**Self-following cargo trailer**

**Who needs it**
- Cyclists and walkers in town who carry shopping, tools or parcels and don't want a drawbar on the bicycle.
- The trailer drives itself behind its owner, at the owner's pace.

**Volume**
- 200 a year.

**Carrying**
- Payload 30 kg, in a lidded, lockable hold of at least 40 litres.
- The hold must also open when the battery is flat.

**Road duty**
- 25 km/h on level road.
- 8 percent slopes, laden.
- 25 km between charges, laden.
- Gets over 30 mm kerbs.
- Turns round within a 2 m circle.
- Ground clearance at least 90 mm.

**Size and mass**
- At most 1000 mm long, 700 mm wide and 700 mm high, to pass house doors and stand in a hallway.
- At most 35 kg empty.

**Stopping and safety**
- Stops from 25 km/h within 11 m on dry, level road, laden or empty.
- Stops by itself when power or the link to the owner is lost.
- The owner and any bystander can each stop it.
- Notices people in its path even if the computer that tracks the owner has failed.
- Can be seen from behind at night.

**With the power off**
- One person can free it and pull it home.

**Electrical**
- Rated 36 V, 500 W.
- Charges from an external 42 V bicycle charger.

**Environment**
- Outdoors all year: rain, road spray and grit.
- IP54 for the hold and for every electric unit.

**Left open**
- Layout, materials, processes and suppliers.

# The design

**1. What the road asks**

Trailer and payload together are taken as 60 kg.
- An 8 percent slope needs 60 × 9.81 × 0.08 = 47 N, plus about 9 N of rolling drag: 56 N.
- With the laden trailer's centre about 210 mm ahead of the main axle, the front wheel carries some 230 N and each rear wheel about 180 N. There are no springs, so I size for about two and a half times the larger: 600 N on any wheel.

**2. Standing up with the power off**

Two self-balancing wheels would be shortest, but they fall over when the supply fails, which is when this trailer must stop safely. Two driven wheels with a castor stand up, but one dead motor swings the trailer round at 25 km/h. I choose two free wheels behind and one driven, steered wheel in front.

The wheelbase is 535 mm. At 45 degrees of steering the nose sweeps a radius of 0.89 m.

**3. Which wheel drives**

The same 56 N needs 11.5 Nm at a 410 mm wheel, but only 7.3 Nm at a 260 mm wheel. The small front wheel therefore takes a direct-drive hub motor: 450 W, 8 Nm rated, 16 Nm peak. It is wound for 535 rpm, since the 510 rpm that make 25 km/h on an unloaded tyre leave nothing for its squash under load. With the 50 W steering motor, the total is 500 W.

**4. A brake that needs no power**

Braking by the motor alone gives 16 / 0.13 = 123 N and, with the rolling drag, stops 60 kg in about 11 m. That leaves no margin, and it depends on the supply. So a spring pulls a cable disc brake on each rear wheel, and an electric actuator holds the spring back.
- The spring (2.5 mm wire, 24 mm outside, 10 working coils) gives 3.9 N/mm, about 150 N where the pads bite. That is meant to give 17 Nm a wheel.
- A balance bar shares the pull between the two cables.
- The pull falls as the pads wear. Before each start the controller sets the brakes, and drives only if the rod stops between 5 and 9 mm.
- Half a turn of a lever under the tail bar lifts the spring off by a cam.

**5. Spoked wheels that pass brake torque**

The rear wheels use 50-305 bicycle tyres. Radial spokes alone would pass torque only by letting the hub wind up. On the disc side, five spokes lead and five trail, each with a lever of 21 mm. Full braking changes their tension by 17 / (10 × 0.021) = 81 N, against about 1000 N set in lacing.

Each wheel runs on a stub axle of heat-treated 42CrMo4. At the sleeve's mouth, 600 N × 108 mm on a 16 mm shank gives 162 MPa.

**6. Steering**

Turning the wide tyre on the spot takes about 0.8 × 230 N × 28 mm = 5.2 Nm. A 3 Nm gearmotor through a 3:1 belt gives 8 Nm after losses. A worm drive would hold better, but it locks when unpowered. This one turns at about 0.3 Nm, so a strap in the fork crown's eye both pulls and steers the dead trailer. Rubber-faced pins stop the fork at 48 degrees.

**7. Battery under the load**

The 480 Wh pack lies in a tray between the rails, under the hold, where its weight is low. The belly is at 125 mm. The frame is welded 6061 box tube. Two 25 mm risers carry the nose: 600 N × 185 mm, shared by two, is 55 Nm each, or 32 MPa at the foot.

**8. A pod from formed sheet**

ABS is vacuum formed over one-sided moulds. Injection tools this large aren't justified for 200 sets a year. The body is widest at a crease and tucks in above and below it, so a one-piece lower ring would lock on its mould. Each tier is made as two halves that draw sideways, bonded over nylon straps. The tiers meet at a gasketed waist with eight screws.

**9. Seeing, stopping and wiring**

- A camera and radio modules find the owner.
- Radars and ultrasonic sensors, front and rear, report to a separate safety board that can brake without the computer. The radar is rated to see a person at 20 m.
- One stop loop runs through a radio receiver, whose button the owner carries, and a stop button on the nose. Opening it drops the contactor and frees the brake spring.
- The harness follows the rails. The motor lead climbs a fork leg and passes through the crown, with slack for steering. The body has one loom with one M12 plug.

**Making it**

- Shells, lid, liner, underbody, belly pan: vacuum-formed ABS, with drafted walls and trimmed edges.
- Straps, cleats, hinge and latch blocks: sintered PA12, because they follow double curves.
- Frame: sawn 6061 tube and laser-cut plate, welded. The axle sleeves are reamed after welding so that both axles stand true.
- Hubs, head tube, motor rim and covers: turned 6061, with the head tube's two bearing seats cut in one chucking so that they line up.
- Fork: laser-cut S355 and a turned steerer, welded.
- Brake discs: laser-cut 420 stainless, hardened and ground.
- Tray and battery straps: folded 5052 sheet.
- Bought: motor kit, gearmotor, actuator, calipers, tyres, spokes, bearings, battery, drives, sensors, hinges, latch and towing strap.

**Assembly and service**

1. Weld, ream and coat the frame. Fit head tube, steering motor, camera and brake unit.
2. Raise the underbody from below, then fit the release lever and tail bar.
3. Load the tray on the bench and lift it in on four screws.
4. Fit fork, belt and hub motor.
5. Fit stub axles, wheels, then calipers. Close the belly pan and fit the load floor.
6. Lower the finished body on and fix it at six places. Plug in its loom, shut the floor hatch and fit the lid.

For service, the belly pan comes off on six screws and the tray drops out on four. A rear wheel needs its caliper off first.

**Check against the brief**

- Payload 30 kg: met. The 4 mm hatch spans 286 mm between its screws. With all 300 N at its middle, a strip 150 mm wide sees 300 × 286 / 4 / 400 = 54 MPa. On a bump, two and a half times that is 134 MPa, against a yield of about 190 MPa for 5052-H32. A 3 mm hatch would save about 0.3 kg, but see 238 MPa.
- Hold 40 litres: met. There are about 24 litres below the deck and 22 above it under the lid's opening, less the hinges and latch.
- Opens with a flat battery, lockable: met, by a key-locked pull knob.
- 25 km/h: to be tested under load. 535 rpm gives 26.2 km/h on an unloaded 260 mm tyre, so its squash may take 6 mm off the rolling radius before the speed falls below 25. That is at 36 V; the speed on a low battery has to be worked out from the motor's curve, and may call for a faster winding, and so for an inverter and plug that allow more current. The motor's peak is 29.4 A, just inside the 30 A that inverter and plug allow.
- 8 percent slope: not settled for torque. 7.3 of 8 Nm leaves under a tenth, on an estimated mass and drag; both have to be measured, and a stronger motor chosen if they call for more than 8 Nm. Grip is to be tested: it needs about 0.28 with the load centred and more with the load at the tail, so wet leaves may defeat it; then more of the weight must move onto the front wheel.
- Drives itself behind its owner: to be tested, at walking and cycling pace.
- 25 km range: to be tested. The pack allows 19 Wh/km; I expect about 8 on the level.
- 30 mm kerb: missed from rest. The front wheel needs 230 N × 83 mm = 19 Nm against 16, and the two rear wheels then need a push of 360 N × 107 / 175 = 220 N against 123 N. The controller backs off and takes a run, which is to be tested once the blow on wheels, fork and risers has been worked out. If the run fails, the motor needs more torque and the wheels must grow: torque alone won't do, as a push of 220 N from a wheel that carries 230 N takes a grip of 0.96.
- 2 m circle: met, 1.78 m.
- Clearance 90 mm: met, 108 mm under the fork legs.
- Size: met, 870 × 634 × 620 mm.
- Mass 35 kg: 30 kg estimated, to be weighed.
- Stop in 11 m: not met yet for the empty trailer, and to be tested laden, as the 17 Nm depends on the calipers. Laden, at the worst permitted wear, 16 Nm a wheel would give 9.1 m with the rolling drag and the 0.05 s delay. Empty, the wheels skid; about 10 m is expected, to be tested. Locked rear wheels can't hold it straight, so the spring's pull must follow the load; how has to be worked out, and will cost a further part.
- Stops on lost power or link, and by owner or bystander: provided by the stop loop, to be tested.
- People noticed without the computer: to be tested. The nose radar looks through about 6 mm of skin and strap, which may cost range; if it costs too much, the strap must be opened in front of it.
- Seen at night: to be tested.
- Pulled home unpowered: to be tested. The release lever frees the brakes, and a 1.5 m strap, supplied in the hold, is shackled to the crown's eye. Laden, the pull is about 9 N on the level and 56 N up an 8 percent slope, plus the dead hub motor's magnetic drag, which is still to be measured. Down that slope the trailer would run at the walker's heels with up to 47 - 9 = 38 N, so there it must go ahead, tail first, held back by the strap.
- 36 V, 500 W, 42 V charger: met. The motors are rated 450 + 50 = 500 W, and the 36 V pack's ten cells in series charge to 10 × 4.2 = 42 V.
- IP54: to be tested. The underbody itself is only a drained splash guard.
- Outdoors all year: not shown yet. Grit on the brake slider and sunlight on the unpainted ABS have to be tested.

Known weak spots:
- If a brake cable breaks on the road, one wheel brakes alone at the next stop. The safety board reads the rod at every braking, and ends the ride once it runs past 10 mm, since a lost cable adds 7 mm to the usual 5 to 9; the stop on one wheel has to be tested.
- The trailer tips at roughly 0.5 g sideways, so the controller holds it to 0.25 g in bends: 25 km/h down to a radius of 20 m, and 8 km/h at 2 m. This is to be tested with the load high.

The model that follows doesn't have the part that matches the brake spring's pull to the load, and can't be released without it.

design.py (build123d, millimetres) builds the pieces and their assembly, and ends with product, the parts list, where each made piece names the folder of its shop programs. Its other words: bodies: what moves as one, the first standing still; joins: how the copies of a body hold; joints: a tree, each at 0 in the pose drawn; stops: copies that meet at the end of a range; couples: gears, screws, belts and cables; followers: pushed along until they touch; rolls: how it runs on the floor; springs: their two ends; cables: drawn only; order: each copy with the way it comes from, and how far; show: about six seconds of the product at work; along: threaded on before the wire is fixed; carries: the load of its use; yearly: how many are made in a year; spec: the ratings, loads, sizes and flows of such a product; drives: what moves each axis; tools: tool points with their payload. Part 1 of 4:

FILE: design.py
"""Self-following cargo trailer: a lidded pod on two braked, spoked wheels and one steered hub-motor wheel."""
import math
from collections import namedtuple
from functools import cache

from build123d import *


# ---- Skin. The nose is toward +y. A plan is (tail y, widest y, nose y, half width, tail fullness, nose fullness).
WALL, FLAT_WALL = 3, 3.2  # formed ABS; flat floors thin less
GLUE = 0.15  # bond lines
SEAM = 0.18  # straps carry the half shells; a trimmed gap of up to 1.5 is filled and sanded before painting, and is drawn as the hairline that stays
LAP, LAP_T, HINGE_STRAP_T = 20, 2.5, 4  # straps and cleats behind the skin: their lap on each half shell, and their thickness
PEAK = 0.06  # the plans come to a slight peak at both ends, which is the draft of the half shells
GAP_PLAN, GAP_Z = (6, 172, 492, 183, 3.5, 2.5), 589
LID_Z, LID_EDGE_Z, LID_TOP_Z = 592, 612, 620
LID_EDGE_PLAN = (24, 172, 472, 167, 3.4, 2.4)
LID_CROWN_PLAN = (195, 220, 245, 18, 2.4, 2.4)
LIP_INSET, LIP_Z, SEAL_H = 26, 602.4, 9  # drain lip under the lid, and the squeezed seal on it
SCOOP_DEPTH, SCOOP_ANGLES = 19, (26, 50)  # it fades out round the corners to leave the tool
BELT_PLAN, BELT_Z = (-92, 160, 601, 233, 3.4, 2.6), 429
WAIST_Z, WAIST_INSET = 417, 7
CREASE_PLAN = (-145, 160, 622, 241, 3.3, 2.6)
CREASE_Z = (280, 282, 290, 335, 380, 394, 398, 400, 400, 398, 392, 386, 384)  # every 15 degrees from tail to nose
FACET_PLAN = (-147, 160, 636, 235, 3.6, 2.6)
FACET_Z = (228, 228, 228, 230, 236, 250, 275, 325, 355, 366, 365, 361, 360)
SKIRT_PLAN, SKIRT_Z = (-140, 160, 600, 222, 3.6, 2.3), 170
TAIL_HEM_Z, NOSE_HEM_Z, ARCH_TIP_Z = 246, 332, 190
HEM = [(-170, TAIL_HEM_Z, 0), (-118, TAIL_HEM_Z, 20), (55, 304, 30), (90, 245, 100), (104, ARCH_TIP_Z - 4, 4),
       (300, 273, 600), (460, NOSE_HEM_Z, 300), (660, NOSE_HEM_Z, 0)]  # y, z, radius
BAND = [(188, WAIST_Z + 2), (115, 383, 6)]  # x, z, radius of the corners on one side
LENS_TOP, LENS_ANGLES = 0.2, (13, 24.5)  # its top as a fraction of the flank; half its span at top and foot
BELLY_RIM_PLAN, BELLY_RIM_Z = (-117, 260, 622, 212, 4.6, 2.65), 340
BELLY_FLOOR_PLAN, BELLY_Z = (-90, 240, 585, 188, 5.5, 2.65), 125
CHIN_Z = 278
KEEL = [(-200, 255, 0), (-50, BELLY_Z, 60), (365, BELLY_Z, 45), (432, CHIN_Z, 50), (700, CHIN_Z, 0)]  # y, z, radius
CHINE = 22
PAN_Z, PAN_GAP = 150, 0.6  # below this seam the belly pan comes off alone, and the tray drops out
RAKE = 1.1  # the body stands nose down by this angle
BODY = Pos(0, 100, WAIST_Z) * Rot(-RAKE, 0, 0) * Pos(0, -100, -WAIST_Z)

# ---- Hold
FLANGE_T, FLANGE_W, FLANGE_GAP, DECK_INSET, SEAM_SCREW_INSET = 3, 25, 1, 13, 22
SEAM_SCREW_ANGLES = (27, 90, 128, 160)
DECK_Z, DECK_BLANK = WAIST_Z - FLANGE_GAP - FLANGE_T, ((-260, 260), (-120, 630))
CLEAT_Z, CLEAT_T, CLEAT_INSET = (384, DECK_Z - FLAT_WALL), 2.5, 30  # angles under the deck, which locate the skirts and carry them on a lap
FLANK_CLEAT_Y, NOSE_CLEAT_Y = (-15, 345), (350, 630)
SKIRT_RIB_Y, SKIRT_RIB_T = 140, 10  # a rib braces the deepest part of each skirt against the deck
SKIRT_RIB = [(BELT_PLAN[3] - inset, z) for inset, z in ((CLEAT_INSET - 2, DECK_Z), (13, 350), (9, 240), (-20, 240), (-20, DECK_Z))]
LINER_TOP_PLAN, LINER_FLOOR_PLAN, LINER_R = (-50, 170, 377, 194, 3.2, 4), (-37, 170, 364, 180, 3.2, 4), 25
LINER_SCREWS, HATCH_SCREWS = ([(x, y) for y in rows for x in (-143, 143)] for rows in ((80, 262), (140, 220)))
DECK_POSTS, DECK_POST_LENGTH, BUFFER_T = [(-74, 424), (74, 424)], 53, 3  # with the liner screws, these hold the body to the frame
HATCHWAY, HATCHWAY_Y, HATCHWAY_R, HATCH_INSET, HATCH_T, HATCH_GAP = (248, 270), 180, 45, 27, 4, 3
LOOM_WAY, BUSH_D = (20, 402), 18  # the body loom's hole in the deck, which passes its M12 plug
CUP_D, CUP_TOP, CUP_T, GASKET_T, GASKET_SEATED = 50, 2, 3, 2.5, 1.9
HINGE_X, HINGE_Y, HINGE_Z, LID_ANGLE = 32, 498, 552, 100
HINGE_SCREW_Z, HINGE_STUB, HINGE_FLATS = (-17, -30), 10, 7
ARM_X, ARM_T, ARM_R, ARM_W, ARM_LEG_ANGLE = 46, 3, 92, 18, 262
PAD_Z = 598  # underside of the pads in the lid
ARM_SCREW_X, ARM_SCREW_Y = 32, (380, 416)
LATCH_Y, LATCH_Z, LATCH_THROW, STRIKER_T = 46, 576, 7, 2
LATCH_SCREWS, STRIKER_SCREWS = [(-20, 560), (20, 560)], [(-10, 67), (10, 67)]
PLUNGER_AT, PLUNGER_D, PLUNGER_LENGTH, PLUNGER_TRAVEL = (37, 62, 588), 10, 26, 6
LAMP_BOARD, LAMP_Y, LAMP_Z, LAMP_SCREW_X, LAMP_PLUG_X = (112, 26), -56, 439, 30, 49.5
RADAR_Y, RADAR_Z, RADAR_SCREW_X = -80, 396, 26
NOSE_RADAR_Y, NOSE_RADAR_Z = 617, 366

# ---- Frame but for the tail bar
TUBE_W, TUBE_H, TUBE_T = 25, 50, 3
FRAME_Y, FRAME_TOP, MIDDLE_Y = (-45, 350), 225, 115
CROSS_Y = (FRAME_Y[0] + TUBE_W / 2, FRAME_Y[1] - TUBE_W / 2)
FLOOR_T, FLOOR_SCREW_X, TRAY_SCREW_X = 9, 116, 90
FLOOR_Z = FRAME_TOP + FLOOR_T
HATCH_Z = FLOOR_Z + FLAT_WALL + HATCH_GAP
RISER_X, RISER_Z, RISER_ANGLE, GUSSET_T = 53, 203, 50, 5
PLATE_Z, PLATE_T = 340, 8
PLATE_TOP = PLATE_Z + PLATE_T
RISER_LENGTH = (PLATE_Z - RISER_Z) / math.sin(math.radians(RISER_ANGLE))
BAR_D, BAR_X, BAR_Y, BAR_Z, BAR_R = 16, 120, -121, 203, 32
BAR_END = FRAME_Y[0] + TUBE_W - TUBE_T  # its legs pass one wall of the tail member and seat on the other
FLANK_Y, FLANK_SCREW_Y, FLANK_T = 170, (-14, 14), 5  # blocks that hang the underbody from the rails

# ---- Spoked wheels. In a wheel's own frame z points outward along the axle and x toward the nose.
TYRE_D, TYRE_W, SIPES, HALF_TRACK, CAMBER = 410, 50, 72, 280, 3
AXLE_Z = (TYRE_D - TYRE_W) / 2 * math.cos(math.radians(CAMBER)) + TYRE_W / 2
BEAD_R, RIM_R, RIM_T = 152.5, 143, 2  # ETRTO 305 bead seat; the well takes the tyre's bead while it is levered on
RIM_SECTION = [(RIM_R, 6), (150.5, 15), (158, 15), (158, 13), (BEAD_R, 13), (BEAD_R, 10), (RIM_R + RIM_T, 5)]  # radius, half width
SPOKES, SPOKE_D, NIPPLE_HOLE, NIPPLE_R = 20, 2, 5.3, RIM_R + RIM_T + 2.3
TAPE_R, TAPE_T, VALVE_BASE_D = RIM_R + RIM_T + 3.6, 0.5, 9.6  # the rim tape lies over the nipples' heads
FLANGES = [(19, 25, 22), (30.5, -17, -14)]  # outer and inner: radius of the holes, z of the heads, z of the elbows
LACING = (0, 1, 0, -1)
SPOKE_BOW, BOW_R, ELBOW_R = SPOKE_D / 2 + 0.02, 30, 1.5  # the inner flange's heads all face the disc, to clear the caliper, so two spokes bow round each other where they cross
WHEEL_PHASES = (-130, -66)
DISC_D, DISC_Z, DISC_T, DISC_PCD = 128, -31.8, 1.8, 44  # six-bolt ISO rotor mount
HUB_BEARING_Z, HUB_END = (-31, 17), 30
SEAT_RELIEF = 0.2  # the outboard bearing stops on the spacer, clear of its seat's floor
SEAT_FLOOR_Z = HUB_BEARING_Z[1] - SEAT_RELIEF
JOURNAL_R = 5.99  # the standing inner rings of the 6001 bearings slide on
AXLE_PLATE_Z = -112
RAIL_Z = AXLE_PLATE_Z - PLATE_T
SLEEVE_D, SHANK_D, SHANK_FILLET = 28, 16, 1.5
SLEEVE_Z = (RAIL_Z - TUBE_W - 4, AXLE_PLATE_Z + 4)  # the stub axle's seat runs through plate and rail
CALIPER_X, CALIPER_Z, LEVER, CABLE_STOP, CABLE_ANGLE = 62, -58, 24, (30, 22), 30
POST_X, POST_PITCH, BRACKET_T = 35, 30, 12
# Bicycle post mount: two M6 at 74.2, in a plane 9.5 inboard of the disc's seat, on a face that leans 32 degrees from the tangent at the pads
MOUNT_PITCH, MOUNT_OFFSET, MOUNT_ANGLE = 74.2, 9.5, 32
MOUNT_X, MOUNT_NEAR, MOUNT_W, MOUNT_T = 42, 7, 13, 7  # face and nearer bolt from the axle, to suit this disc; width of a post; the caliper's ears
MOUNT_Y, MOUNT_Z = (MOUNT_NEAR, MOUNT_NEAR - MOUNT_PITCH), DISC_Z + DISC_T - MOUNT_OFFSET
BRACKET_Z = MOUNT_Z - BRACKET_T / 2
PICKUP_AT = (15, -36)  # wheel speed sensor
HUB_OUTSIDE = [(16.5, -32), (17, -31.5), (17, -30), (27, -30), (27, -17), (35.5, -17), (35.5, -14), (12, -14), (12, 13), (16.5, 13),
               (16.5, 22), (24, 22), (24, 25), (16.5, 25), (16.5, 29.5), (16, HUB_END)]  # deep flanges for the pull of the spokes
HUB_INSIDE = [(14.5, -32), (13.99, -31.5), (13.99, -23), (10, -23), (10, SEAT_FLOOR_Z), (13.99, SEAT_FLOOR_Z), (13.99, 29.5), (14.5, HUB_END)]  # 6001 seats, N7
STUB_AXLE = [(SHANK_D / 2 - 0.5, SLEEVE_Z[0] + 0.5), (SHANK_D / 2 - 0.01, SLEEVE_Z[0] + 1), (SHANK_D / 2 - 0.01, SLEEVE_Z[1], SHANK_FILLET), (12.5, SLEEVE_Z[1]),
             (12.5, SLEEVE_Z[1] + 4), (11, SLEEVE_Z[1] + 6), (11, -38), (8, -35), (8, -31), (JOURNAL_R, -31), (JOURNAL_R, 24), (5.5, 24.5)]
CAP_R, CAP_H, PRY_GAP = 15.5, 7, 1.5
CAP_RING, CAP_RING_Z = (25, 1.5), -2.5  # O-ring, bore and cord

# ---- Steering but for the fork's legs
STEER_Y, TRAIL, STEER_ANGLE = 545, 10, 45
DRIVE_D, DRIVE_W, KNOBS = 260, 85, 26
DRIVE_Y, DRIVE_Z = STEER_Y - TRAIL, DRIVE_D / 2
FORK_X, FORK_T, FORK_W, CROWN_Z, CROWN_T, CROWN_D = 52, 5, 46, 266, 8, 84
CROWN_TOP = CROWN_Z + CROWN_T
TOW_REACH, TOW_W, TOW_EYE_D = 72, 30, 14  # a strap in this eye of the crown pulls the unpowered trailer, and steers it; the strap lies in the hold and is left out
PLUG_AT, PLUG_D, PLUG_LENGTH, PLUG_SCREW_Y = (-58.5, -38, 208), 12, 30, -12  # the motor's plug, which passes axle nut, tab washer and crown
TAB_REACH, CROWN_WAY, GROMMET_D, CHIN_WAY_D = 38, (-35, -8), 14, 90
HEAD_Z, HEAD_SCREW_R = 287, 34
STEERER = [(14.5, CROWN_Z), (15, CROWN_Z + 0.5), (15, CROWN_TOP), (17.5, CROWN_TOP), (17.5, 284), (14.29, 284), (14.29, 374.5), (13.8, 375), (11.3, 375),
           (11.3, 378), (12.5, 378), (12.5, 385), (11.5, 386)]  # 1 1/8 inch steerer, M25 x 1.5 end
HEAD_OUTSIDE = [(25.5, HEAD_Z), (26, 287.5), (26, 332), (42, 332), (42, PLATE_Z), (26, PLATE_Z), (26, 347.5), (25.5, PLATE_TOP)]
HEAD_INSIDE = [(22.5, HEAD_Z), (21.99, 287.5), (21.99, 347.5), (22.5, PLATE_TOP)]  # ZS44 headset bore
BELT_PITCH, BIG_TEETH, SMALL_TEETH, PULLEY_Z = 5, 60, 20, 357
GEARMOTOR_AT = (-105, 485)  # 121 from the steerer: belt 450-5M
GEARMOTOR_D, GEARMOTOR_LENGTH, GEARMOTOR_SOCKET_Z = 57, 46, -28
GEARMOTOR_SCREWS = [(x, y) for x in (-16, 16) for y in (-16, 16)]
STOP_R, STOP_LUG_ANGLE, STOP_SPREAD, LUG_SCREW_R = 62, -20, 59, (28, 39)
SPACER_AT, SPACER_LENGTH = (72, 535), PLATE_Z - CHIN_Z - FLAT_WALL
CAMERA_Y, CAMERA_Z, CAMERA_SCREW_X, CAMERA_EYE_X = 595, 307, 32, 25
ENCODER_SCREWS = [(-16, 584), (16, 584)]
SONAR_LENGTH, SONAR_SEAT_D, SONAR_SEAT_Z = 26, 26, (-15, 5)  # the seats aim the nose sonars level and straight ahead

# ---- Hub motor
MOTOR_RIM_D, MOTOR_BORE, MOTOR_HALF, MOTOR_PCD, STATOR_D = 127, 110, 30, 118.5, 100
MOTOR_BEARING_Z, WAVE_GAP = (32, 44), 1  # a wave spring in the gap preloads both bearings
COVER_OUTSIDE = [(54.5, 27), (54.97, 27.5), (54.97, MOTOR_HALF), (69, MOTOR_HALF), (69, 33), (68, 34), (52, 34), (49, 37), (30, 38), (25, 43), (25, 49), (24, 50)]
COVER_INSIDE = [(52, 27), (52, 30), (50, MOTOR_BEARING_Z[0]), (21.5, MOTOR_BEARING_Z[0]), (20.99, MOTOR_BEARING_Z[0] + 0.5), (20.99, MOTOR_BEARING_Z[1]),
                (17.5, MOTOR_BEARING_Z[1]), (17.5, 49.5), (18, 50)]  # 6004 and seal seats
SEAT_R, STATOR_SEAT_R = 9.99, 12.5  # 20 g6: the standing inner rings slide on
SHOULDERS = (-MOTOR_BEARING_Z[0], MOTOR_BEARING_Z[0] - WAVE_GAP)
AXLE_THREAD, AXLE_FLATS = 14, 12
MOTOR_AXLE = [(5.9, -79), (AXLE_THREAD / 2, -77.9), (AXLE_THREAD / 2, -FORK_X), (9.5, -FORK_X), (SEAT_R, -51), (SEAT_R, SHOULDERS[0]), (STATOR_SEAT_R - 0.5, SHOULDERS[0]),
              (STATOR_SEAT_R + 0.02, SHOULDERS[0] + 0.5), (STATOR_SEAT_R + 0.02, 12), (14, 12), (14, 16), (STATOR_SEAT_R, 16), (STATOR_SEAT_R, SHOULDERS[1]),
              (SEAT_R, SHOULDERS[1]), (SEAT_R, 51), (9.5, FORK_X), (AXLE_THREAD / 2, FORK_X), (AXLE_THREAD / 2, 72.9), (5.9, 74)]
LEAD_D, LEAD_BORE, LEAD_KNEE_Z, LEAD_ANGLE = 7, 8, -37, 35  # the motor's lead, and its slanted way out of the axle

# ---- Spring brake, upright behind the tail member. In its own frame z points down from the spring's upper seat.
BRAKE_Y, BRAKE_Z, BRAKE_T, BRAKE_HALF = FRAME_Y[0] - 23, 285, 3, 38
BRAKE_STROKE, BALANCE_ARM, BOWDEN_R, BOWDEN_Z = 20, 28, 55, 365  # new pads bite at 7
SPRING_WIRE, SPRING_D, SPRING_COILS, SPRING_FITTED, SPRING_FREE = 2.5, 24, 10, 40, 85  # 150 N at the bite: 17 Nm a wheel, the grip of the laden tyres
SLIDER = [(8, 6), (8.5, 6.5), (8.5, SPRING_FITTED), (SPRING_D / 2, SPRING_FITTED), (SPRING_D / 2, 69.5), (SPRING_D / 2 - 0.5, 70)]
BALANCE_Z, BALANCE_T, BALANCE_W, BALANCE_TILT = 56, 3, 14, 15  # with a cable lost the bar tilts to its stop, and the rod runs 7.2 further
SLIDER_SLOT = (BALANCE_Z - 10.5, BALANCE_Z + 10.5)
ACTUATOR_SCREWS, ACTUATOR_PILOT, ACTUATOR_SOCKET = [(-17.5, 0), (17.5, 0)], 17, (0, 24, -25)
CAM_R, CAM_W, CAM_THROW, CAM_FLAT, CAM_FLANGE_T, CAM_PIN_ANGLE = 18.5, 17, (BRAKE_STROKE + 1) / 2, 0.5, 7.5, 225  # hand release
MAGNET_D, MAGNET_H, MAGNET_ANGLE = 5, 5, 75  # with the lever home, its pole faces one blade of the reed switch
RELEASE_Z = BRAKE_Z - SLIDER[-1][1] - CAM_R - CAM_THROW
RELEASE_D, RELEASE_ENDS, RELEASE_ARM, RELEASE_BEND, RELEASE_THREAD = 8, (-40, 65), 60, 12, 13
BASE_SCREWS, REED_SCREWS, REED_T = [(-26, 9), (26, 9)], [(-10, 27), (10, 27)], 5.5  # from the release's axis

# ---- Tray, battery and electronics
TRAY_T, TRAY_X, TRAY_Y = 2, 128, (-16, 321)
TRAY_Z = BELLY_Z + FLAT_WALL
TRAY_TOP = TRAY_Z + TRAY_T
BELLY_SCREWS = [(x, y) for y in (36, 203, 303) for x in (-110, 110)]
DRAINS = [(x, y) for y in (20, 330) for x in (-146, 146)]
BATTERY, BATTERY_Y, STRAP_X, STRAP_T, STRAP_FOOT = (220, 80, 72), 255, 60, 1.5, 52
EAR_T, SOCKET_H = 3, 8
Unit = namedtuple("Unit", "size sockets place")  # a bought box with two ears along its x and keyed sockets on top
INVERTER = Unit((76, 56, 30), [(-24, -16), (-24, 16), (24, -16), (-10, -16)], Pos(-72, 160, TRAY_TOP))
CONTACTOR = Unit((42, 40, 30), [(-14, -12), (0, -12), (14, -12), (-14, 12), (0, 12), (14, 12)], Pos(-88, 96, TRAY_TOP))
CONVERTER = Unit((46, 64, 24), [(-12, 0), (12, 12)], Pos(-14, 84, TRAY_TOP))
FUSE = Unit((44, 40, 24), [(x, y) for y in (13, 0, -13) for x in (-14, 14)], Pos(2, 160, TRAY_TOP) * Rot(0, 0, 90))  # main, control and steering fuse
COMPUTER = Unit((76, 56, 22), [(x, -18) for x in (-28, -14, 28)] + [(-28, 18), (-14, 18)], Pos(112, 470, PLATE_TOP) * Rot(0, 0, 90))
STEER_DRIVER = Unit((56, 44, 18), [(-20, -12), (-20, 12), (0, 12), (20, -12)], Pos(108, 468, PLATE_Z) * Rot(0, 0, 90) * Rot(180, 0, 0))
RANGERS = [Unit((24, 12, 28), [(0, 0)], Pos(x, 560, PLATE_TOP)) for x in (-86, 86)]
RADIO_STOP = Unit((50, 36, 18), [(-14, 0)], BODY * Pos(90, 486, DECK_Z) * Rot(0, 0, 90))
BOARD, BOARD_AT, BOARD_T, STANDOFF = (92, 136), (76, 121), 1.6, 8
BOARD_TOP, BOARD_ROOM, BOARD_WALL = TRAY_Z + STANDOFF + BOARD_T, 14, 2.5
BOARD_HOLES = [(sx * (BOARD[0] / 2 - 5), sy * (BOARD[1] / 2 - 5)) for sx in (-1, 1) for sy in (-1, 1)]
PLUGS = {"left speed": (-27, -57), "left sonar": (-9, -57), "right sonar": (9, -57), "release": (27, -57), "right speed": (37, -41),
         "supply": (-37, 13), "coil": (-37, 31), "inverter": (-37, 49), "brake": (37, 13), "nose sonars": (37, 31), "computer": (37, 49)}  # M8 sockets in the cover
BODY_PLUG, PLUG_TOP = (14, 56), 26  # M12 socket for the body's loom
SOCKET_CORD, SOCKET_NUT_T = 1.5, 2.5
SOCKET_GROOVE_Z = BOARD_ROOM - 0.8 * SOCKET_CORD
SOCKET_THREAD_Z = BOARD_ROOM + BOARD_WALL + SOCKET_NUT_T + 0.5


# ---------------------------------------------------------------- skin surfaces
def ring(plan, z, inset=0):
    """A closed line round the body, as a function of the angle from the tail. z is a height, or a row of heights."""
    tail, widest, nose, half, tail_n, nose_n = plan

    def point(angle):
        s, c = math.sin(math.radians(angle)), math.cos(math.radians(angle))
        n, reach = (tail_n, widest - tail) if c > 0 else (nose_n, nose - widest)
        r = (abs(s) ** n + abs(c) ** n) ** (-1 / n)
        x, height = (half - inset) * r * s, z
        if isinstance(z, tuple):
            last = len(z) - 1
            k, u = divmod(angle * last / 180, 1)
            weights = ((1 - u) ** 3, 3 * u**3 - 6 * u * u + 4, -3 * u**3 + 3 * u * u + 3 * u + 1, u**3)
            height = sum(w * z[last - abs(last - abs(int(k) + i - 1))] for i, w in enumerate(weights)) / 6
        return Vector(x, widest - (reach - inset - PEAK * (math.hypot(x, 6) - 42)) * r * c, height)

    return point


def loop(line):
    """The ring as a closed spline, with its seam on the left flank."""
    return Edge.make_spline([line(a) for a in range(-90, 270, 5)], periodic=True, parameters=list(range(73)))


def plan_face(plan, z, inset=0):
    return Face(Wire([loop(ring(plan, z, inset))]))


def bezier(span, u):
    return span[0] * (1 - u) ** 2 + span[1] * (2 * u * (1 - u)) + span[2] * u * u


@cache
def spans(rows, angle):
    """The upright section at one angle: crowned flanks from ring to ring, and the rounds between them."""
    out = []
    for (low, ease, crown), (high, next_ease, _) in zip(rows, rows[1:]):
        a, b = low(angle), high(angle)
        length, middle = (b - a).length, (a + b) / 2
        if crown == "dome":
            middle = Vector(middle.X, middle.Y, b.Z)
        elif crown:
            middle += (high(angle + 1) - high(angle - 1)).cross(b - a).normalized() * (length**2 / 4 / crown)
        p, q = ease / length, 1 - next_ease / length
        start, half, end = (bezier((a, middle, b), u) for u in (p, (p + q) / 2, q))
        if out:
            out.append((out[-1][2], a, start))
        out.append((start, half * 2 - (start + end) / 2, end))
    return out


def on_skin(rows, angle, band, u, depth=0):
    """The point that lies depth under the skin, at the fraction u of one band."""
    before, here, after = (spans(rows, angle + d)[band] for d in (-0.5, 0, 0.5))
    normal = (bezier(after, u) - bezier(before, u)).cross(bezier(here, u + 0.01) - bezier(here, u - 0.01))
    return bezier(here, u) - normal.normalized() * depth


@cache
def skin(rows, depth=0):
    """The solid inside a skin. Rows run upward: (ring, ease of its crease, crown radius of the flank above it)."""
    count = 4 * (2 * len(rows) - 3)

    def point(k, angle):
        band = min(k, count - 1) // 4
        p = on_skin(rows, angle, band, k / 4 - band, depth)
        if k in (0, count):  # the end rings stay flat
            p = Vector(p.X, p.Y, on_skin(rows, 90, band, k / 4 - band, depth).Z)
        return p

    wires = [Wire([loop(lambda angle: point(k, angle))]) for k in range(count + 1)]
    bands = [face for k in range(0, count, 4) for face in Shell.make_loft(wires[k:k + 5]).faces()]
    return Solid(Shell([Face(wires[0]), *bands, Face(wires[-1])])).fix()


def scooped_edge(angle):
    """The upper shell's top edge, which dips at the tail to let fingers under the lid."""
    full, gone = SCOOP_ANGLES
    u = min(max((gone - abs(angle)) / (gone - full), 0), 1)
    top, foot = ring(GAP_PLAN, GAP_Z)(angle), ring(BELT_PLAN, BELT_Z)(angle)
    return top + (foot - top) * (SCOOP_DEPTH / (GAP_Z - BELT_Z) * u * u * (3 - 2 * u))


LID = ((ring(GAP_PLAN, LID_Z - 6, -4), 0, 90), (ring(LID_EDGE_PLAN, LID_EDGE_Z), 7, "dome"), (ring(LID_CROWN_PLAN, LID_TOP_Z), 0, 0))
UPPER = ((ring(BELT_PLAN, BELT_Z - 18, 2 * WAIST_INSET), 0, 0), (ring(BELT_PLAN, BELT_Z), 6, 1500), (scooped_edge, 5, 0),
         (ring(GAP_PLAN, GAP_Z + 5, LIP_INSET), 5, 0), (ring(GAP_PLAN, LID_TOP_Z - 5, LIP_INSET), 0, 0))
LOWER = ((ring(SKIRT_PLAN, SKIRT_Z), 0, 0), (ring(FACET_PLAN, FACET_Z), 5, 2500), (ring(CREASE_PLAN, CREASE_Z), 4, 300),
         (ring(BELT_PLAN, DECK_Z + 5, WAIST_INSET + 4), 0, 0))


def zone(x, y, z):
    """A block from three (low, high) pairs."""
    return Solid.make_box(x[1] - x[0], y[1] - y[0], z[1] - z[0], Plane((x[0], y[0], z[0])))


def rounded_outline(corners):
    """A face from (x, y) or (x, y, radius) corners."""
    face = Face(Wire.make_polygon([c[:2] for c in corners]))
    if face.normal_at().Z < 0:
        face = Face(Wire.make_polygon([c[:2] for c in corners[::-1]]))
    for c in corners:
        if len(c) > 2 and c[2]:
            face = face.fillet_2d(c[2], [face.vertices().sort_by_distance((c[0], c[1], 0))[0]])
    return face


def above(line, top, raised=0):
    """All that lies between a line of the side view and the height top."""
    face = rounded_outline([*line, (line[-1][0], top), (line[0][0], top)])
    if raised:
        face = Face(face.outer_wire().offset_2d(-raised))
    return Solid.extrude(Plane.YZ.offset(-300) * face, (600, 0, 0))


def tail_window(corners, grow=0):
    """A symmetric window through the tail."""
    face = rounded_outline([*corners, *[(-c[0], *c[1:]) for c in corners[::-1]]])
    if grow:
        face = Face(face.outer_wire().offset_2d(grow))
    return Solid.extrude(Plane.XZ * face, (0, -200, 0))


def lens_window(grow=0):
    """The upper shell's notch for the lens, cut from above."""
    top, foot = LENS_ANGLES
    brow = [Vector(p.X, p.Y + grow) for p in (on_skin(UPPER, top * k / 4, 2, LENS_TOP) for k in range(-4, 5))]
    tip = on_skin(UPPER, foot, 1, 0.5)
    end = brow[-1] + (Vector(tip.X, tip.Y + grow) - brow[-1]) * 1.4
    sides = Wire.make_polygon([brow[-1], end, (end.X, -120), (-end.X, -120), (-end.X, end.Y), brow[0]], close=False)
    return Solid.extrude(Face(Wire([Edge.make_spline(brow), *sides.edges()])), (0, 0, 500))


@cache
def belly(depth=0):
    """The solid inside the underbody's skin."""
    with BuildPart(mode=Mode.PRIVATE) as part:
        loft([plan_face(BELLY_FLOOR_PLAN, BELLY_Z - 5, depth), plan_face(BELLY_RIM_PLAN, BELLY_RIM_Z + 15, depth)], ruled=True)
        add(above(KEEL, 400, FLAT_WALL if depth else 0), mode=Mode.INTERSECT)
        chine = [e for e in part.faces().filter_by(GeomType.BSPLINE).edges() if e.bounding_box().max.Z < BELLY_RIM_Z]
        fillet(chine, CHINE - depth)
    return part.solid()


WIDE, LONG, RIGHT = (-300, 300), (-200, 700), (SEAM / 2, 300)


# ---------------------------------------------------------------- places and common features
def polar(radius, angle, centre=(0, 0)):
    return centre[0] + radius * math.cos(math.radians(angle)), centre[1] + radius * math.sin(math.radians(angle))


def facing(origin, way):
    return Plane(origin, z_dir=way).location


def spot(place, *xyz):
    return (place * Pos(*xyz)).position


def way_of(place, *xyz):
    return spot(place, *(xyz or (0, 0, 1))) - place.position


def spoke_line(k):
    """From the hub's hole k to the rim: head, elbow, the crossing if there is one, and nipple."""
    (r, head, elbow), cross = FLANGES[k % 2], LACING[k % len(LACING)]
    hole = polar(r, k * SPOKE_STEP)
    corner, end = Vector(*hole, elbow - math.copysign(1.4, elbow)), Vector(*polar(NIPPLE_R, (k + 2 * cross) * SPOKE_STEP))
    crossing = corner + (end - corner) * (r / (r + NIPPLE_R)) + Vector(0, 0, cross * SPOKE_BOW)
    return [Vector(*hole, head), corner, *([crossing] if cross else []), end]


def on_belly(inside, outward):
    """Where a line from inside meets the underbody's skin, and the normal there."""
    hits = belly().find_intersection_points(Axis(inside, outward))
    return max(hits, key=lambda hit: hit[0].dot(Vector(outward)))


def nut_seat(hit, d, room=None):
    """Where the nut of a panel unit comes to rest on the inner face of the underbody, or of another room."""
    corners = [spot(facing(*hit), *polar((d + 6) / math.sqrt(3), 60 * k)) for k in range(6)]
    walls = [min((p - corner).length for p, _ in (room or belly(WALL)).find_intersection_points(Axis(corner, hit[1]))) for corner in corners]
    return facing(*hit) * Pos(0, 0, -max(walls))


Bore = namedtuple("Bore", "at along d depth tap ream sink", defaults=(0, False, 0))  # tap: depth of the thread; sink: countersink across
PITCH = {3: 0.5, 4: 0.7, 5: 0.8, 6: 1, 8: 1.25, 14: 1.5}
UP, DOWN, FLIP = (0, 0, 1), (0, 0, -1), Rot(180, 0, 0)


def rod(d, length, at=(0, 0, 0), along=UP):
    return Solid.make_cylinder(d / 2, length, Plane(at, z_dir=along))


def drill(bores):
    """Cuts drilled, tapped and countersunk holes in the part being built."""
    for b in bores:
        core = b.d - PITCH[b.d] if b.tap else b.d
        side = [(b.sink / 2, 0), (b.d / 2, (b.sink - b.d) / 2)] if b.sink else [(b.d / 2, 0)]
        if 0 < b.tap < b.depth:
            side += [(b.d / 2, b.tap), (core / 2, b.tap)]
        section = Plane.XZ * rounded_outline([(0, 0), *side, (core / 2, b.depth), (0, b.depth + 0.3 * core)])
        add(facing(b.at, b.along) * Solid.revolve(section, 360, Axis.Z), mode=Mode.SUBTRACT)


def through(points, top, thickness, d, tap=False, **more):
    return [Bore((x, y, top), DOWN, d, thickness + 6, (thickness + 3) * tap, **more) for x, y in points]


def turned(outside, inside=None):
    """A solid of revolution about z from (radius, z) rows."""
    inside = inside or [(0, outside[0][1]), (0, outside[-1][1])]
    return Solid.revolve(Plane.XZ * rounded_outline([*outside, *inside[::-1]]), 360, Axis.Z)


def bent_section(line, thickness, radius):
    """The section of a bent sheet, from the corners of its middle line. All bends are square."""
    points = [Vector(*p) for p in line]
    ways = [(b - a).normalized() for a, b in zip(points, points[1:])]
    sides = []
    for side in (1, -1):
        row = []
        for k, p in enumerate(points):
            near = ways[max(k - 1, 0):k + 1]
            q = p + sum((Vector(-w.Y, w.X) for w in near), Vector()) * (side * thickness / 2)
            row.append((q.X, q.Y, 0 if len(near) == 1 else radius + thickness * (near[0].cross(near[1]).Z * side < 0)))
        sides.append(row)
    return rounded_outline(sides[0] + sides[1][::-1])


SIDES = (-1, 1)
AXLES = [Plane((s * HALF_TRACK, 0, AXLE_Z), x_dir=(0, 1, 0), z_dir=(s, 0, math.tan(math.radians(CAMBER)))).location for s in SIDES]
WHEELS = [axle * Rot(0, 0, phase) for axle, phase in zip(AXLES, WHEEL_PHASES)]
MOTOR = Plane((0, DRIVE_Y, DRIVE_Z), x_dir=(0, 1, 0), z_dir=(1, 0, 0)).location
MOTOR_ENDS = [MOTOR * FLIP, MOTOR]
HEAD = Pos(0, STEER_Y, 0)
BRAKE = Pos(0, BRAKE_Y, BRAKE_Z) * FLIP
BALANCE = BRAKE * Pos(0, -BALANCE_T / 2, BALANCE_Z) * Rot(-90, 0, 0)
RELEASE = Pos(0, FRAME_Y[0] - BRAKE_T, RELEASE_Z) * Rot(90, 0, 0)
CAM_PIN = facing((0, 0, CAM_FLANGE_T / 2), (*polar(1, CAM_PIN_ANGLE), 0))
CAM_MAGNET = facing((*polar(CAM_R - MAGNET_H - 0.2, MAGNET_ANGLE), CAM_FLANGE_T / 2), (*polar(1, MAGNET_ANGLE), 0))
PULLS = [Pos(CALIPER_X, 0, CALIPER_Z) * Rot(0, 0, s * CABLE_ANGLE) * Pos(LEVER, 0, -6) for s in SIDES]  # each brake wire runs along this y
LAMP = BODY * Pos(0, LAMP_Y, LAMP_Z) * Rot(90, 0, 0)
RADARS = [Pos(0, RADAR_Y, RADAR_Z), Pos(0, NOSE_RADAR_Y, NOSE_RADAR_Z) * Rot(0, 0, 180)]  # each looks along its -y
RADAR_SCREWS = [[place * facing((s * RADAR_SCREW_X, 0, 0), (0, 1, 0)) for s in SIDES] for place in RADARS]
MOUNT = Rot(0, 0, MOUNT_ANGLE)
MOUNT_BOLTS = [MOUNT * facing((MOUNT_X, y, MOUNT_Z), (1, 0, 0)) for y in MOUNT_Y]
BRACKETS = [axle * Pos(0, 0, MOUNT_Z) * Rot(90 - 90 * s, 0, 0) * Pos(0, 0, -MOUNT_Z) for axle, s in zip(AXLES, SIDES)]  # the left one is turned over
SPOKE_STEP, SPOKE_PAIRS = 360 / SPOKES, SPOKES // len(LACING)
SPOKE_LINES = [spoke_line(k) for k in range(SPOKES)]
OUTER_LINE, INNER_LINE, CROSSING_LINE = (SPOKE_LINES[LACING.index(cross)] for cross in (0, 1, -1))
NIPPLES = [wheel * facing(line[-1], line[-1] - line[-2]) for wheel in WHEELS for line in SPOKE_LINES]
VALVES = [wheel * Rot(0, 0, -SPOKE_STEP / 2) * Pos(RIM_R + RIM_T, 0, 0) * Rot(0, -90, 0) for wheel in WHEELS]
DISC_SCREWS = [polar(DISC_PCD / 2, 60 * k) for k in range(6)]
COVER_SCREWS = [polar(MOTOR_PCD / 2, 30 + 60 * k) for k in range(6)]
POSTS = [(POST_X, s * POST_PITCH / 2) for s in SIDES]
PICKUPS = [axle * Pos(PICKUP_AT[0], s * PICKUP_AT[1], AXLE_PLATE_Z) for axle, s in zip(AXLES, SIDES)]
HEAD_SCREWS = [polar(HEAD_SCREW_R, 45 + 90 * k, (0, STEER_Y)) for k in range(4)]
STOPS = [polar(STOP_R, STOP_LUG_ANGLE + s * STOP_SPREAD, (0, STEER_Y)) for s in SIDES]
SPACERS, CAMERA_SCREWS = ([(s * x, y) for s in SIDES] for x, y in (SPACER_AT, (CAMERA_SCREW_X, CAMERA_Y)))
FLANK_SCREWS = [axle * facing((FLANK_Y + y, -s * TUBE_H / 2, RAIL_Z - TUBE_W / 2), (0, -s, 0)) for axle, s in zip(AXLES, SIDES) for y in FLANK_SCREW_Y]
SEAM_SCREWS = [tuple(ring(BELT_PLAN, 0, SEAM_SCREW_INSET)(s * a))[:2] for a in SEAM_SCREW_ANGLES for s in SIDES]
SEAM_SEATS = [BODY * Pos(x, y, CLEAT_Z[1] - CLEAT_T * (y > FLANK_CLEAT_Y[0])) * FLIP for x, y in SEAM_SCREWS]  # all but the tail's two screws hold a cleat too
FLOOR_SCREWS, TRAY_SCREWS = ([(s * x, y) for y in CROSS_Y for s in SIDES] for x in (FLOOR_SCREW_X, TRAY_SCREW_X))
ARM_SCREWS = [(s * ARM_SCREW_X, y) for s in SIDES for y in ARM_SCREW_Y]
HINGE_SCREWS = [(s * HINGE_X, HINGE_Z + z) for s in SIDES for z in HINGE_SCREW_Z]
# Sensors, switch, socket and brake release in the underbody; stop button and lid release on the nose
SONARS = [on_belly((s * 50, 0, 236), (0, -1, 0)) for s in SIDES]
SONAR_SEATS = [(on_belly((s * 74, 500, 308), (0, 1, 0))[0], Vector(0, 1, 0)) for s in SIDES]
SONARS += [(at + way * SONAR_SEAT_Z[1], way) for at, way in SONAR_SEATS]
MAIN_SWITCH, CHARGE_SOCKET = (on_belly((s * 86, 0, 236), (0, -1, 0)) for s in SIDES)
LEVER_WAY = on_belly((0, 0, RELEASE_Z), (0, -1, 0))
PANEL_UNITS = (*SONARS, CHARGE_SOCKET)
STOP_BUTTON, RELEASE_KNOB = ((on_skin(*at), on_skin(*at) - on_skin(*at, 1)) for at in ((UPPER, -171, 2, 0.3), (UPPER, -157, 2, 0.3)))
STOP_SEAT = BODY * facing(*STOP_BUTTON) * Pos(0, 0, CUP_TOP)


def ears(*units):
    return [unit.place * Pos(s * (unit.size[0] / 2 + 7), 0, EAR_T) for unit in units for s in SIDES]


TRAY_NUTS = [*ears(INVERTER, CONTACTOR, CONVERTER, FUSE),
             *[Pos(sx * STRAP_X, BATTERY_Y + sy * STRAP_FOOT, TRAY_TOP + STRAP_T) for sx in SIDES for sy in SIDES]]
STUDS = [tuple(nut.position)[:2] for nut in TRAY_NUTS]
STANDOFFS = [(BOARD_AT[0] + x, BOARD_AT[1] + y) for x, y in BOARD_HOLES]


# ---------------------------------------------------------------- body
def make_lid():
    with BuildPart() as lid:
        add(skin(LID))
        add(zone(WIDE, LONG, (LID_Z, 700)), mode=Mode.INTERSECT)
        add(skin(LID, WALL), mode=Mode.SUBTRACT)
    return lid.part


@cache
def make_right_upper_shell():
    with BuildPart() as shell:
        add(skin(UPPER))
        add(zone(RIGHT, LONG, (WAIST_Z + FLANGE_T + GLUE, LIP_Z)), mode=Mode.INTERSECT)
        add(skin(UPPER, WALL), mode=Mode.SUBTRACT)
        add(lens_window(), mode=Mode.SUBTRACT)
    return shell.part


def panel_hole(hit, d):
    return Bore(hit[0] + hit[1] * 2, -hit[1], d, 10)


LEFT_UPPER_SHELL_BORES = [panel_hole(STOP_BUTTON, CUP_D), panel_hole(RELEASE_KNOB, 18.25)]


def make_left_upper_shell():
    with BuildPart() as shell:
        mirror(make_right_upper_shell(), Plane.YZ)
        drill(LEFT_UPPER_SHELL_BORES)
    return shell.part


@cache
def make_right_lower_shell():
    with BuildPart() as shell:
        add(skin(LOWER))
        add(above(HEM, DECK_Z - GLUE) & zone(RIGHT, LONG, (0, 700)), mode=Mode.INTERSECT)
        add(skin(LOWER, WALL), mode=Mode.SUBTRACT)
        add(tail_window(BAND), mode=Mode.SUBTRACT)
    return shell.part


def make_left_lower_shell():
    with BuildPart() as shell:
        mirror(make_right_lower_shell(), Plane.YZ)
    return shell.part


def radar_bosses(k):
    return [screw * rod(9, 60, along=DOWN) for screw in RADAR_SCREWS[k]]


def radar_pilots(k):
    return [Bore(screw.position, -way_of(screw), 2.3, 9) for screw in RADAR_SCREWS[k]]


def seam_strap(rows, y, z, thick=LAP_T):
    """A strip that is bonded behind the seam of two half shells, and keeps them flush."""
    with BuildPart() as strap:
        add(skin(rows, WALL + GLUE))
        add(zone((-LAP, LAP), y, z), mode=Mode.INTERSECT)
        add(skin(rows, WALL + thick), mode=Mode.SUBTRACT)
    return strap.part


def strap_room(thick):
    """Hinge block and latch block bridge the upper straps, and are bonded to them."""
    return zone((-LAP - 0.5, LAP + 0.5), LONG, (0, 700)) - skin(UPPER, WALL + thick + GLUE)


def make_tail_strap():
    return seam_strap(LOWER, (LONG[0], 0), (TAIL_HEM_Z + 6, BAND[1][1] - 6))


def make_upper_tail_strap():  # from the lens to the lid's seal
    return seam_strap(UPPER, (LONG[0], LATCH_Y), (on_skin(UPPER, 0, 2, LENS_TOP).Z, LIP_Z - 4))


def make_upper_nose_strap():  # from the flange to the lid's seal; it carries the hinge block
    with BuildPart() as strap:
        add(seam_strap(UPPER, (ARM_SCREW_Y[1], LONG[1]), (WAIST_Z + FLANGE_T + 1, LIP_Z - 4), HINGE_STRAP_T))
        add(facing(*STOP_BUTTON) * rod(CUP_D + 1, 20, along=DOWN), mode=Mode.SUBTRACT)
    return strap.part


def make_nose_strap():  # wider than the others, with two bosses for the radar
    with BuildPart() as strap:
        add(skin(LOWER, WALL + GLUE))
        add(zone((-RADAR_SCREW_X - 8, RADAR_SCREW_X + 8), (STEER_Y, LONG[1]), (NOSE_HEM_Z + 6, DECK_Z - 5)), mode=Mode.INTERSECT)
        add(skin(LOWER, WALL + LAP_T).cut(*radar_bosses(1)), mode=Mode.SUBTRACT)
        drill(radar_pilots(1))
    return strap.part


def skirt_cleat(y):
    """An angle that is bonded and screwed under the deck. The skirt is bonded onto it."""
    top = CLEAT_Z[1]
    with BuildPart() as cleat:
        add(zone((RADAR_SCREW_X + 10, WIDE[1]), y, CLEAT_Z))
        add(Solid.extrude(plan_face(BELT_PLAN, CLEAT_Z[0], CLEAT_INSET), (0, 0, 50)), mode=Mode.SUBTRACT)
        add(skin(LOWER, WALL + GLUE), mode=Mode.INTERSECT)
        add(skin(LOWER, WALL + LAP_T) - zone(WIDE, LONG, (top - CLEAT_T, 700)), mode=Mode.SUBTRACT)
        drill(through([p for p in SEAM_SCREWS if p[0] > 0 and y[0] < p[1] < y[1]], top, 0, 6))
    return cleat.part


def other_hand(part):
    with BuildPart() as twin:
        mirror(part, Plane.YZ)
    return twin.part


@cache
def make_right_flank_cleat():
    return skirt_cleat(FLANK_CLEAT_Y)


def make_left_flank_cleat():
    return other_hand(make_right_flank_cleat())


@cache
def make_right_nose_cleat():
    return skirt_cleat(NOSE_CLEAT_Y)


def make_left_nose_cleat():
    return other_hand(make_right_nose_cleat())


@cache
def make_right_skirt_rib():
    with BuildPart() as rib:
        with BuildSketch(Plane.XZ.offset(-SKIRT_RIB_Y)):
            add(rounded_outline(SKIRT_RIB))
        extrude(amount=SKIRT_RIB_T)
        add(skin(LOWER, WALL + GLUE), mode=Mode.INTERSECT)
        add(zone(WIDE, FLANK_CLEAT_Y, (CLEAT_Z[0] - 1, CLEAT_Z[1])) - skin(LOWER, WALL + LAP_T + GLUE), mode=Mode.SUBTRACT)
        split(bisect_by=Plane.XY.offset(CLEAT_Z[1] - CLEAT_T), keep=Keep.BOTTOM)
    return rib.part


def make_left_skirt_rib():
    return other_hand(make_right_skirt_rib())


def make_sensor_band():
    """The dark radome across the tail, with two bosses for the radar and a rib along its foot."""
    with BuildPart() as band:
        add(skin(LOWER))
        add(tail_window(BAND, -GLUE) & zone(WIDE, LONG, (0, DECK_Z - GLUE)), mode=Mode.INTERSECT)
        rib = zone(WIDE, LONG, (0, BAND[1][1] + WALL))
        add(skin(LOWER, WALL + 1).cut(*radar_bosses(0), rib), mode=Mode.SUBTRACT)
        add(Pos(0, 12, 0) * skin(LOWER, WALL + 1) & rib, mode=Mode.SUBTRACT)
        drill(radar_pilots(0))
    return band.part


def make_lamp_lens():
    with BuildPart() as lens:
        add(skin(UPPER))
        add(lens_window(-GLUE) & zone((-99, 99), LONG, (WAIST_Z + FLANGE_T, 700)), mode=Mode.INTERSECT)
        add(skin(UPPER, WALL), mode=Mode.SUBTRACT)
    return lens.part


def side_hole(inside, outward, d):
    return Bore(on_belly(inside, outward)[0] + Vector(outward) * 10, -Vector(outward), d, 30)


UNDERBODY_BORES = [*[side_hole(spot(axle, x, s * y, RAIL_Z), way_of(axle), d) for axle, s in zip(AXLES, SIDES)
                     for x, y, d in [(0, 0, 28), (*POSTS[0], 17), (*POSTS[1], 17), (*PICKUP_AT, 14)]],
                   *[side_hole((s * BAR_X, 0, BAR_Z), (0, -1, 0), 22) for s in SIDES],
                   *[side_hole((s * CAMERA_EYE_X, 500, CAMERA_Z), (0, 1, 0), 16) for s in SIDES],
                   *[Bore(at + way * 10, -way, SONAR_SEAT_D, 30) for at, way in SONAR_SEATS],
                   *[panel_hole(hit, 18.25) for hit in (*SONARS[:2], CHARGE_SOCKET)], panel_hole(MAIN_SWITCH, 22.25), panel_hole(LEVER_WAY, GROMMET_D),
                   *[Bore((x, y, CHIN_Z), UP, 6, 8) for x, y in SPACERS]]
BELLY_PAN_BORES = [Bore((x, y, BELLY_Z), UP, 6, 8) for x, y in BELLY_SCREWS + DRAINS]


def make_underbody():
    with BuildPart() as tub:
        add(belly())
        add(zone(WIDE, LONG, (PAN_Z, BELLY_RIM_Z)), mode=Mode.INTERSECT)
        add(belly(WALL), mode=Mode.SUBTRACT)
        with Locations((0, STEER_Y, CHIN_Z)):
            Cylinder(CHIN_WAY_D / 2, 20, mode=Mode.SUBTRACT)
        add([rod(b.d, b.depth, b.at, b.along) for b in UNDERBODY_BORES], mode=Mode.SUBTRACT)
    return tub.part


def make_belly_pan():
    with BuildPart() as pan:
        add(belly())
        add(zone(WIDE, LONG, (0, PAN_Z - PAN_GAP)), mode=Mode.INTERSECT)
        add(belly(WALL), mode=Mode.SUBTRACT)
        drill(BELLY_PAN_BORES)
    return pan.part

@cache
def make_right_sonar_seat():  # its brim is bonded to the inside of the curved nose; both ends are square to the way of travel
    r, (back, front), place = SONAR_SEAT_D / 2 - GLUE, SONAR_SEAT_Z, facing(*SONAR_SEATS[1])
    with BuildPart() as seat:
        add(place * turned([(r + 5, back), (r + 5, front + 5)]))
        add(belly(WALL + GLUE), mode=Mode.INTERSECT)
        add(place * turned([(r, back), (r, front - 0.5), (r - 0.5, front)]))
        add(place * rod(18.4, 40, (0, 0, back)), mode=Mode.SUBTRACT)  # M18 sensor
    return seat.part


def make_left_sonar_seat():
    return other_hand(make_right_sonar_seat())


def make_flank_block():
    under_rail = [[spot(AXLES[1], 0, -TUBE_H / 2 - drop, RAIL_Z + z) for z in (2 - TUBE_W, 3)] for drop in (0, FLANK_T)]
    high, low = (max((p for p, _ in belly(WALL).find_intersection_points(Axis((0, FLANK_Y, PAN_Z + z), (1, 0, 0)))), key=lambda p: p.X) - Vector(GLUE, 0, 0) for z in (40, 6))
    with BuildPart() as block:
        with BuildSketch(Plane.XZ):
            add(rounded_outline([(p.X, p.Z) for p in (*under_rail[0], high - Vector(3, 0, 0), high, low, low - Vector(3, 0, 0), *under_rail[1][::-1])]))
            add(rounded_outline([(under_rail[0][1].X + 3, under_rail[0][1].Z - 2, 1), (high.X - 3.5, high.Z - 4.5, 1), (low.X - 2.5, low.Z + 3.5, 1)]), mode=Mode.SUBTRACT)
        extrude(amount=FLANK_SCREW_Y[1] + 10, both=True)
        drill([Bore(place.position - Vector(0, FLANK_Y, 0), way_of(place), 5.5, FLANK_T) for place in FLANK_SCREWS[2:]])
    return block.part


def make_waist_gasket():  # the heads of the seam's rivet nuts set its squeeze
    with BuildPart() as gasket:
        with BuildSketch():
            add(plan_face(BELT_PLAN, 0, WAIST_INSET + 2))
            add(plan_face(BELT_PLAN, 0, SEAM_SCREW_INSET - 6), mode=Mode.SUBTRACT)
        extrude(amount=1.5 * FLANGE_GAP)
    return gasket.part


def make_seam_flange():
    with BuildPart() as flange:
        with BuildSketch():
            add(plan_face(BELT_PLAN, 0, WAIST_INSET))
            add(plan_face(BELT_PLAN, 0, WAIST_INSET + FLANGE_W), mode=Mode.SUBTRACT)
            with Locations(*SEAM_SCREWS):
                Circle(3.55, mode=Mode.SUBTRACT)
        extrude(amount=FLANGE_T)
    return flange.part


def deck_outline():
    return Face(Wire([loop(lambda a: Vector(*tuple(spot(BODY, *ring(BELT_PLAN, DECK_Z, DECK_INSET)(a)))[:2]))]))


CARGO_LINER_BORES = [*[Bore(spot(BODY, x, y, DECK_Z + 1), -way_of(BODY), d, 8) for points, d in ((SEAM_SCREWS, 6), ([LOOM_WAY], BUSH_D)) for x, y in points],
                     *[Bore(spot(ear, 0, 0, 1 - EAR_T), -way_of(BODY), 4.5, 8) for ear in ears(RADIO_STOP)],
                     *through(LINER_SCREWS + HATCH_SCREWS, FLOOR_Z + 4, FLAT_WALL, 7), *through(DECK_POSTS, DECK_Z - 5, FLAT_WALL, 9)]


@cache
def liner_body(depth):
    """The hold and the deck round it, as a solid: depth 0 is the liner's underside."""
    flat = FLAT_WALL if depth else 0
    with BuildPart(mode=Mode.PRIVATE) as body:
        loft([plan_face(LINER_FLOOR_PLAN, FLOOR_Z - 2, depth), plan_face(LINER_TOP_PLAN, DECK_Z + 8, depth)], ruled=True)
        split(bisect_by=Plane.XY.offset(FLOOR_Z + flat))
        fillet(body.faces().sort_by(Axis.Z)[0].edges(), LINER_R - depth)
        add(BODY * zone(*DECK_BLANK, (DECK_Z - FLAT_WALL + flat, DECK_Z + 25)))
        deck = max((f for f in body.faces().filter_by(GeomType.PLANE) if f.inner_wires()), key=lambda f: f.area)
        fillet(deck.inner_wires()[0].edges(), 3 + depth)
    return body.solid()


def hatchway(grow=0):
    """The opening over battery, fuse and boards."""
    x, y = (size / 2 + grow for size in HATCHWAY)
    return rounded_outline([(sx * x, HATCHWAY_Y + sy * y, HATCHWAY_R + grow) for sx, sy in ((1, 1), (-1, 1), (-1, -1), (1, -1))])


def make_cargo_liner():
    with BuildPart() as liner:
        sheet = BODY * zone(*DECK_BLANK, (DECK_Z - FLAT_WALL, DECK_Z))
        skins = [f for depth in (0, WALL) for f in liner_body(depth).faces() if all(spot(BODY.inverse(), *v).Z < DECK_Z + 1 for v in f.vertices())]
        add(Solid(Shell([*skins, *sheet.faces().sort_by(SortBy.AREA)[:4]])).fix())
        add(Solid.extrude(deck_outline(), (0, 0, DECK_Z + 10)), mode=Mode.INTERSECT)
        add([rod(b.d, b.depth, b.at, b.along) for b in CARGO_LINER_BORES], mode=Mode.SUBTRACT)
        extrude(hatchway(), FLOOR_Z + 10, mode=Mode.SUBTRACT)
    return liner.part


def make_floor_hatch():
    with BuildPart() as hatch:
        with BuildSketch():
            add(plan_face(LINER_FLOOR_PLAN, 0, HATCH_INSET))
            with Locations(*HATCH_SCREWS):
                Circle(3.5, mode=Mode.SUBTRACT)
            with Locations(*[(x + math.copysign(10, x), y) for x, y in LINER_SCREWS]):  # it lifts off past the body's screws
                SlotCenterToCenter(20, 20, mode=Mode.SUBTRACT)
        extrude(amount=HATCH_T)
    return hatch.part


def make_hatch_gasket():
    with BuildPart() as gasket:
        with BuildSketch():
            add(hatchway(9))
            add(hatchway(1), mode=Mode.SUBTRACT)
        extrude(amount=4)  # washers beside it set its squeeze
    return gasket.part


def make_stop_cup():  # upturned, so that the mushroom stands free and rain runs off; its brim bears on the shell
    r, place = CUP_D / 2 - 0.1, facing(*STOP_BUTTON)
    with BuildPart() as cup:
        add(place * turned([(r + 5, -7), (r + 5, CUP_TOP, 1)]))
        add(skin(UPPER, -GLUE), mode=Mode.SUBTRACT)
        add(place * turned([(r - 1, -7), (r, -6), (r, CUP_TOP - 1)]))
        add(place * turned([(r - 3, -8), (r - 3, CUP_TOP - CUP_T), (11.25, CUP_TOP - CUP_T), (11.25, CUP_TOP + 1)]), mode=Mode.SUBTRACT)  # 22 mm operator's hole
    return cup.part


def insert_holes(points, along):
    return [Bore(p, along, 5, 9) for p in points]


def make_hinge_block():
    with BuildPart() as block:
        with BuildSketch(Plane.XZ.offset(-HINGE_Y - 1.5)):
            with Locations((0, HINGE_Z - 23.5)):
                RectangleRounded(2 * HINGE_X + 20, 29, 3)
                RectangleRounded(22, 21, 3, mode=Mode.SUBTRACT)
        extrude(amount=-60)
        angle = ARM_LEG_ANGLE - LID_ANGLE
        bar = [polar(ARM_W / 2 + aside, angle - 90, polar(along, angle, (HINGE_Y, HINGE_Z))) for along, aside in ((34, 0), (48, 0), (48, 14), (34, 14))]
        extrude(Plane.YZ * rounded_outline(bar), ARM_X + ARM_T + 3, both=True)  # the arms stop on this bar
        web = [(HINGE_Y + 1.5, HINGE_Z - 12), *bar[1:3], (HINGE_Y + 30, bar[2][1]), (HINGE_Y + 50, HINGE_Z - 12)]
        for s in SIDES:
            extrude(Plane.YZ.offset(s * (HINGE_X - 17)) * rounded_outline(web), 3, both=True)
        add(skin(UPPER, WALL + GLUE), mode=Mode.INTERSECT)
        add(strap_room(HINGE_STRAP_T), mode=Mode.SUBTRACT)
        drill(insert_holes([(x, HINGE_Y + 1.5, z) for x, z in HINGE_SCREWS], (0, 1, 0)))
    return block.part


def make_latch_block():
    with BuildPart() as block:
        with BuildSketch(Plane.XZ.offset(-LATCH_Y)):
            with Locations((0, LATCH_Z - 22)):
                RectangleRounded(90, 32, 3)
                RectangleRounded(28, 26, 3, mode=Mode.SUBTRACT)
        extrude(amount=80)
        with BuildSketch(Plane.XZ.offset(-LATCH_Y)):
            with Locations(*[(s * 34, LATCH_Z - 22) for s in SIDES]):
                RectangleRounded(16, 26, 2)
        extrude(amount=42, mode=Mode.SUBTRACT)
        add(skin(UPPER, WALL + GLUE), mode=Mode.INTERSECT)
        add(strap_room(LAP_T), mode=Mode.SUBTRACT)
        x, y, z = PLUNGER_AT
        with BuildSketch(Plane.XY.offset(z)):  # the plunger's boss
            add(rounded_outline([(x - 8, LATCH_Y - 4), (x + 7.5, LATCH_Y - 4), (x + 7.5, y + 8, 6), (x - 8, y + 8, 6)]))
        extrude(amount=-PLUNGER_LENGTH - 10)
        add(rod(PLUNGER_D + GLUE, PLUNGER_LENGTH + 10, PLUNGER_AT, DOWN), mode=Mode.SUBTRACT)
        drill(insert_holes([(x, LATCH_Y, z) for x, z in LATCH_SCREWS], (0, -1, 0)))
    return block.part


def lid_pad(screws, half, margin, rib=()):
    ys = [y for _, y in screws]
    with BuildPart() as pad:
        with BuildSketch(Plane.XY.offset(PAD_Z)) as plan:
            with Locations((0, sum(ys) / len(ys))):
                RectangleRounded(2 * half, max(ys) - min(ys) + 2 * margin, 4)
            if rib:
                add(rounded_outline([(s * x, y) for s in SIDES for x, y in rib[::s]]))
        extrude(amount=25)
        if rib:  # hollow: the lid closes it to a box
            with BuildSketch(Plane.XY.offset(PAD_Z + 4)):
                offset(plan.sketch_local, -3)
                with Locations(*screws):
                    Circle(margin, mode=Mode.SUBTRACT)
            extrude(amount=25, mode=Mode.SUBTRACT)
        add(skin(LID, WALL + GLUE), mode=Mode.INTERSECT)
        drill(insert_holes([(x, y, PAD_Z) for x, y in screws], UP))
    return pad.part


def make_hinge_pad():  # with a rib that stiffens the lid
    return lid_pad(ARM_SCREWS, ARM_SCREW_X + 8, 8, [(34, ARM_SCREW_Y[0]), (15, 340), (6, 110)])


def make_striker_pad():
    return lid_pad(STRIKER_SCREWS, PLUNGER_AT[0] + 6, 14)


ARM_LINE = [(ARM_X + ARM_T / 2, HINGE_Z - ARM_R - ARM_W), (ARM_X + ARM_T / 2, PAD_Z - ARM_T / 2), (ARM_SCREW_X - 7, PAD_Z - ARM_T / 2)]


@cache
def make_right_hinge_arm():  # a swan neck that swings the lid clear of the lip
    tab = (ARM_SCREW_Y[0] - 7, ARM_SCREW_Y[1] + 7)
    with BuildPart() as arm:
        with BuildSketch(Plane.YZ):
            with Locations((HINGE_Y, HINGE_Z)):
                Circle(ARM_R + ARM_W / 2)
                Circle(ARM_R - ARM_W / 2, mode=Mode.SUBTRACT)
                Polygon((0, 0), polar(200, 160), polar(200, ARM_LEG_ANGLE), align=None, mode=Mode.INTERSECT)
            with Locations(polar(ARM_R / 2, ARM_LEG_ANGLE, (HINGE_Y, HINGE_Z))):
                SlotCenterToCenter(ARM_R, ARM_W, rotation=ARM_LEG_ANGLE)
            add(rounded_outline([(tab[0], PAD_Z + 5), (tab[0], PAD_Z - 14), (402, PAD_Z - 46), (414, PAD_Z - 32), (tab[1], PAD_Z - 14), (tab[1], PAD_Z + 5)]))
            with Locations((HINGE_Y, HINGE_Z)):
                add(double_d(HINGE_STUB + 0.2, HINGE_FLATS + 0.2), mode=Mode.SUBTRACT)
        extrude(amount=100)
        extrude(Plane.XZ * bent_section(ARM_LINE, ARM_T, ARM_T + 1), 600, dir=(0, 1, 0), mode=Mode.INTERSECT)
        drill(through(ARM_SCREWS[2:], PAD_Z, ARM_T, 4.5))
    return arm.part


def make_left_hinge_arm():
    with BuildPart() as arm:
        mirror(make_right_hinge_arm(), Plane.YZ)
    return arm.part
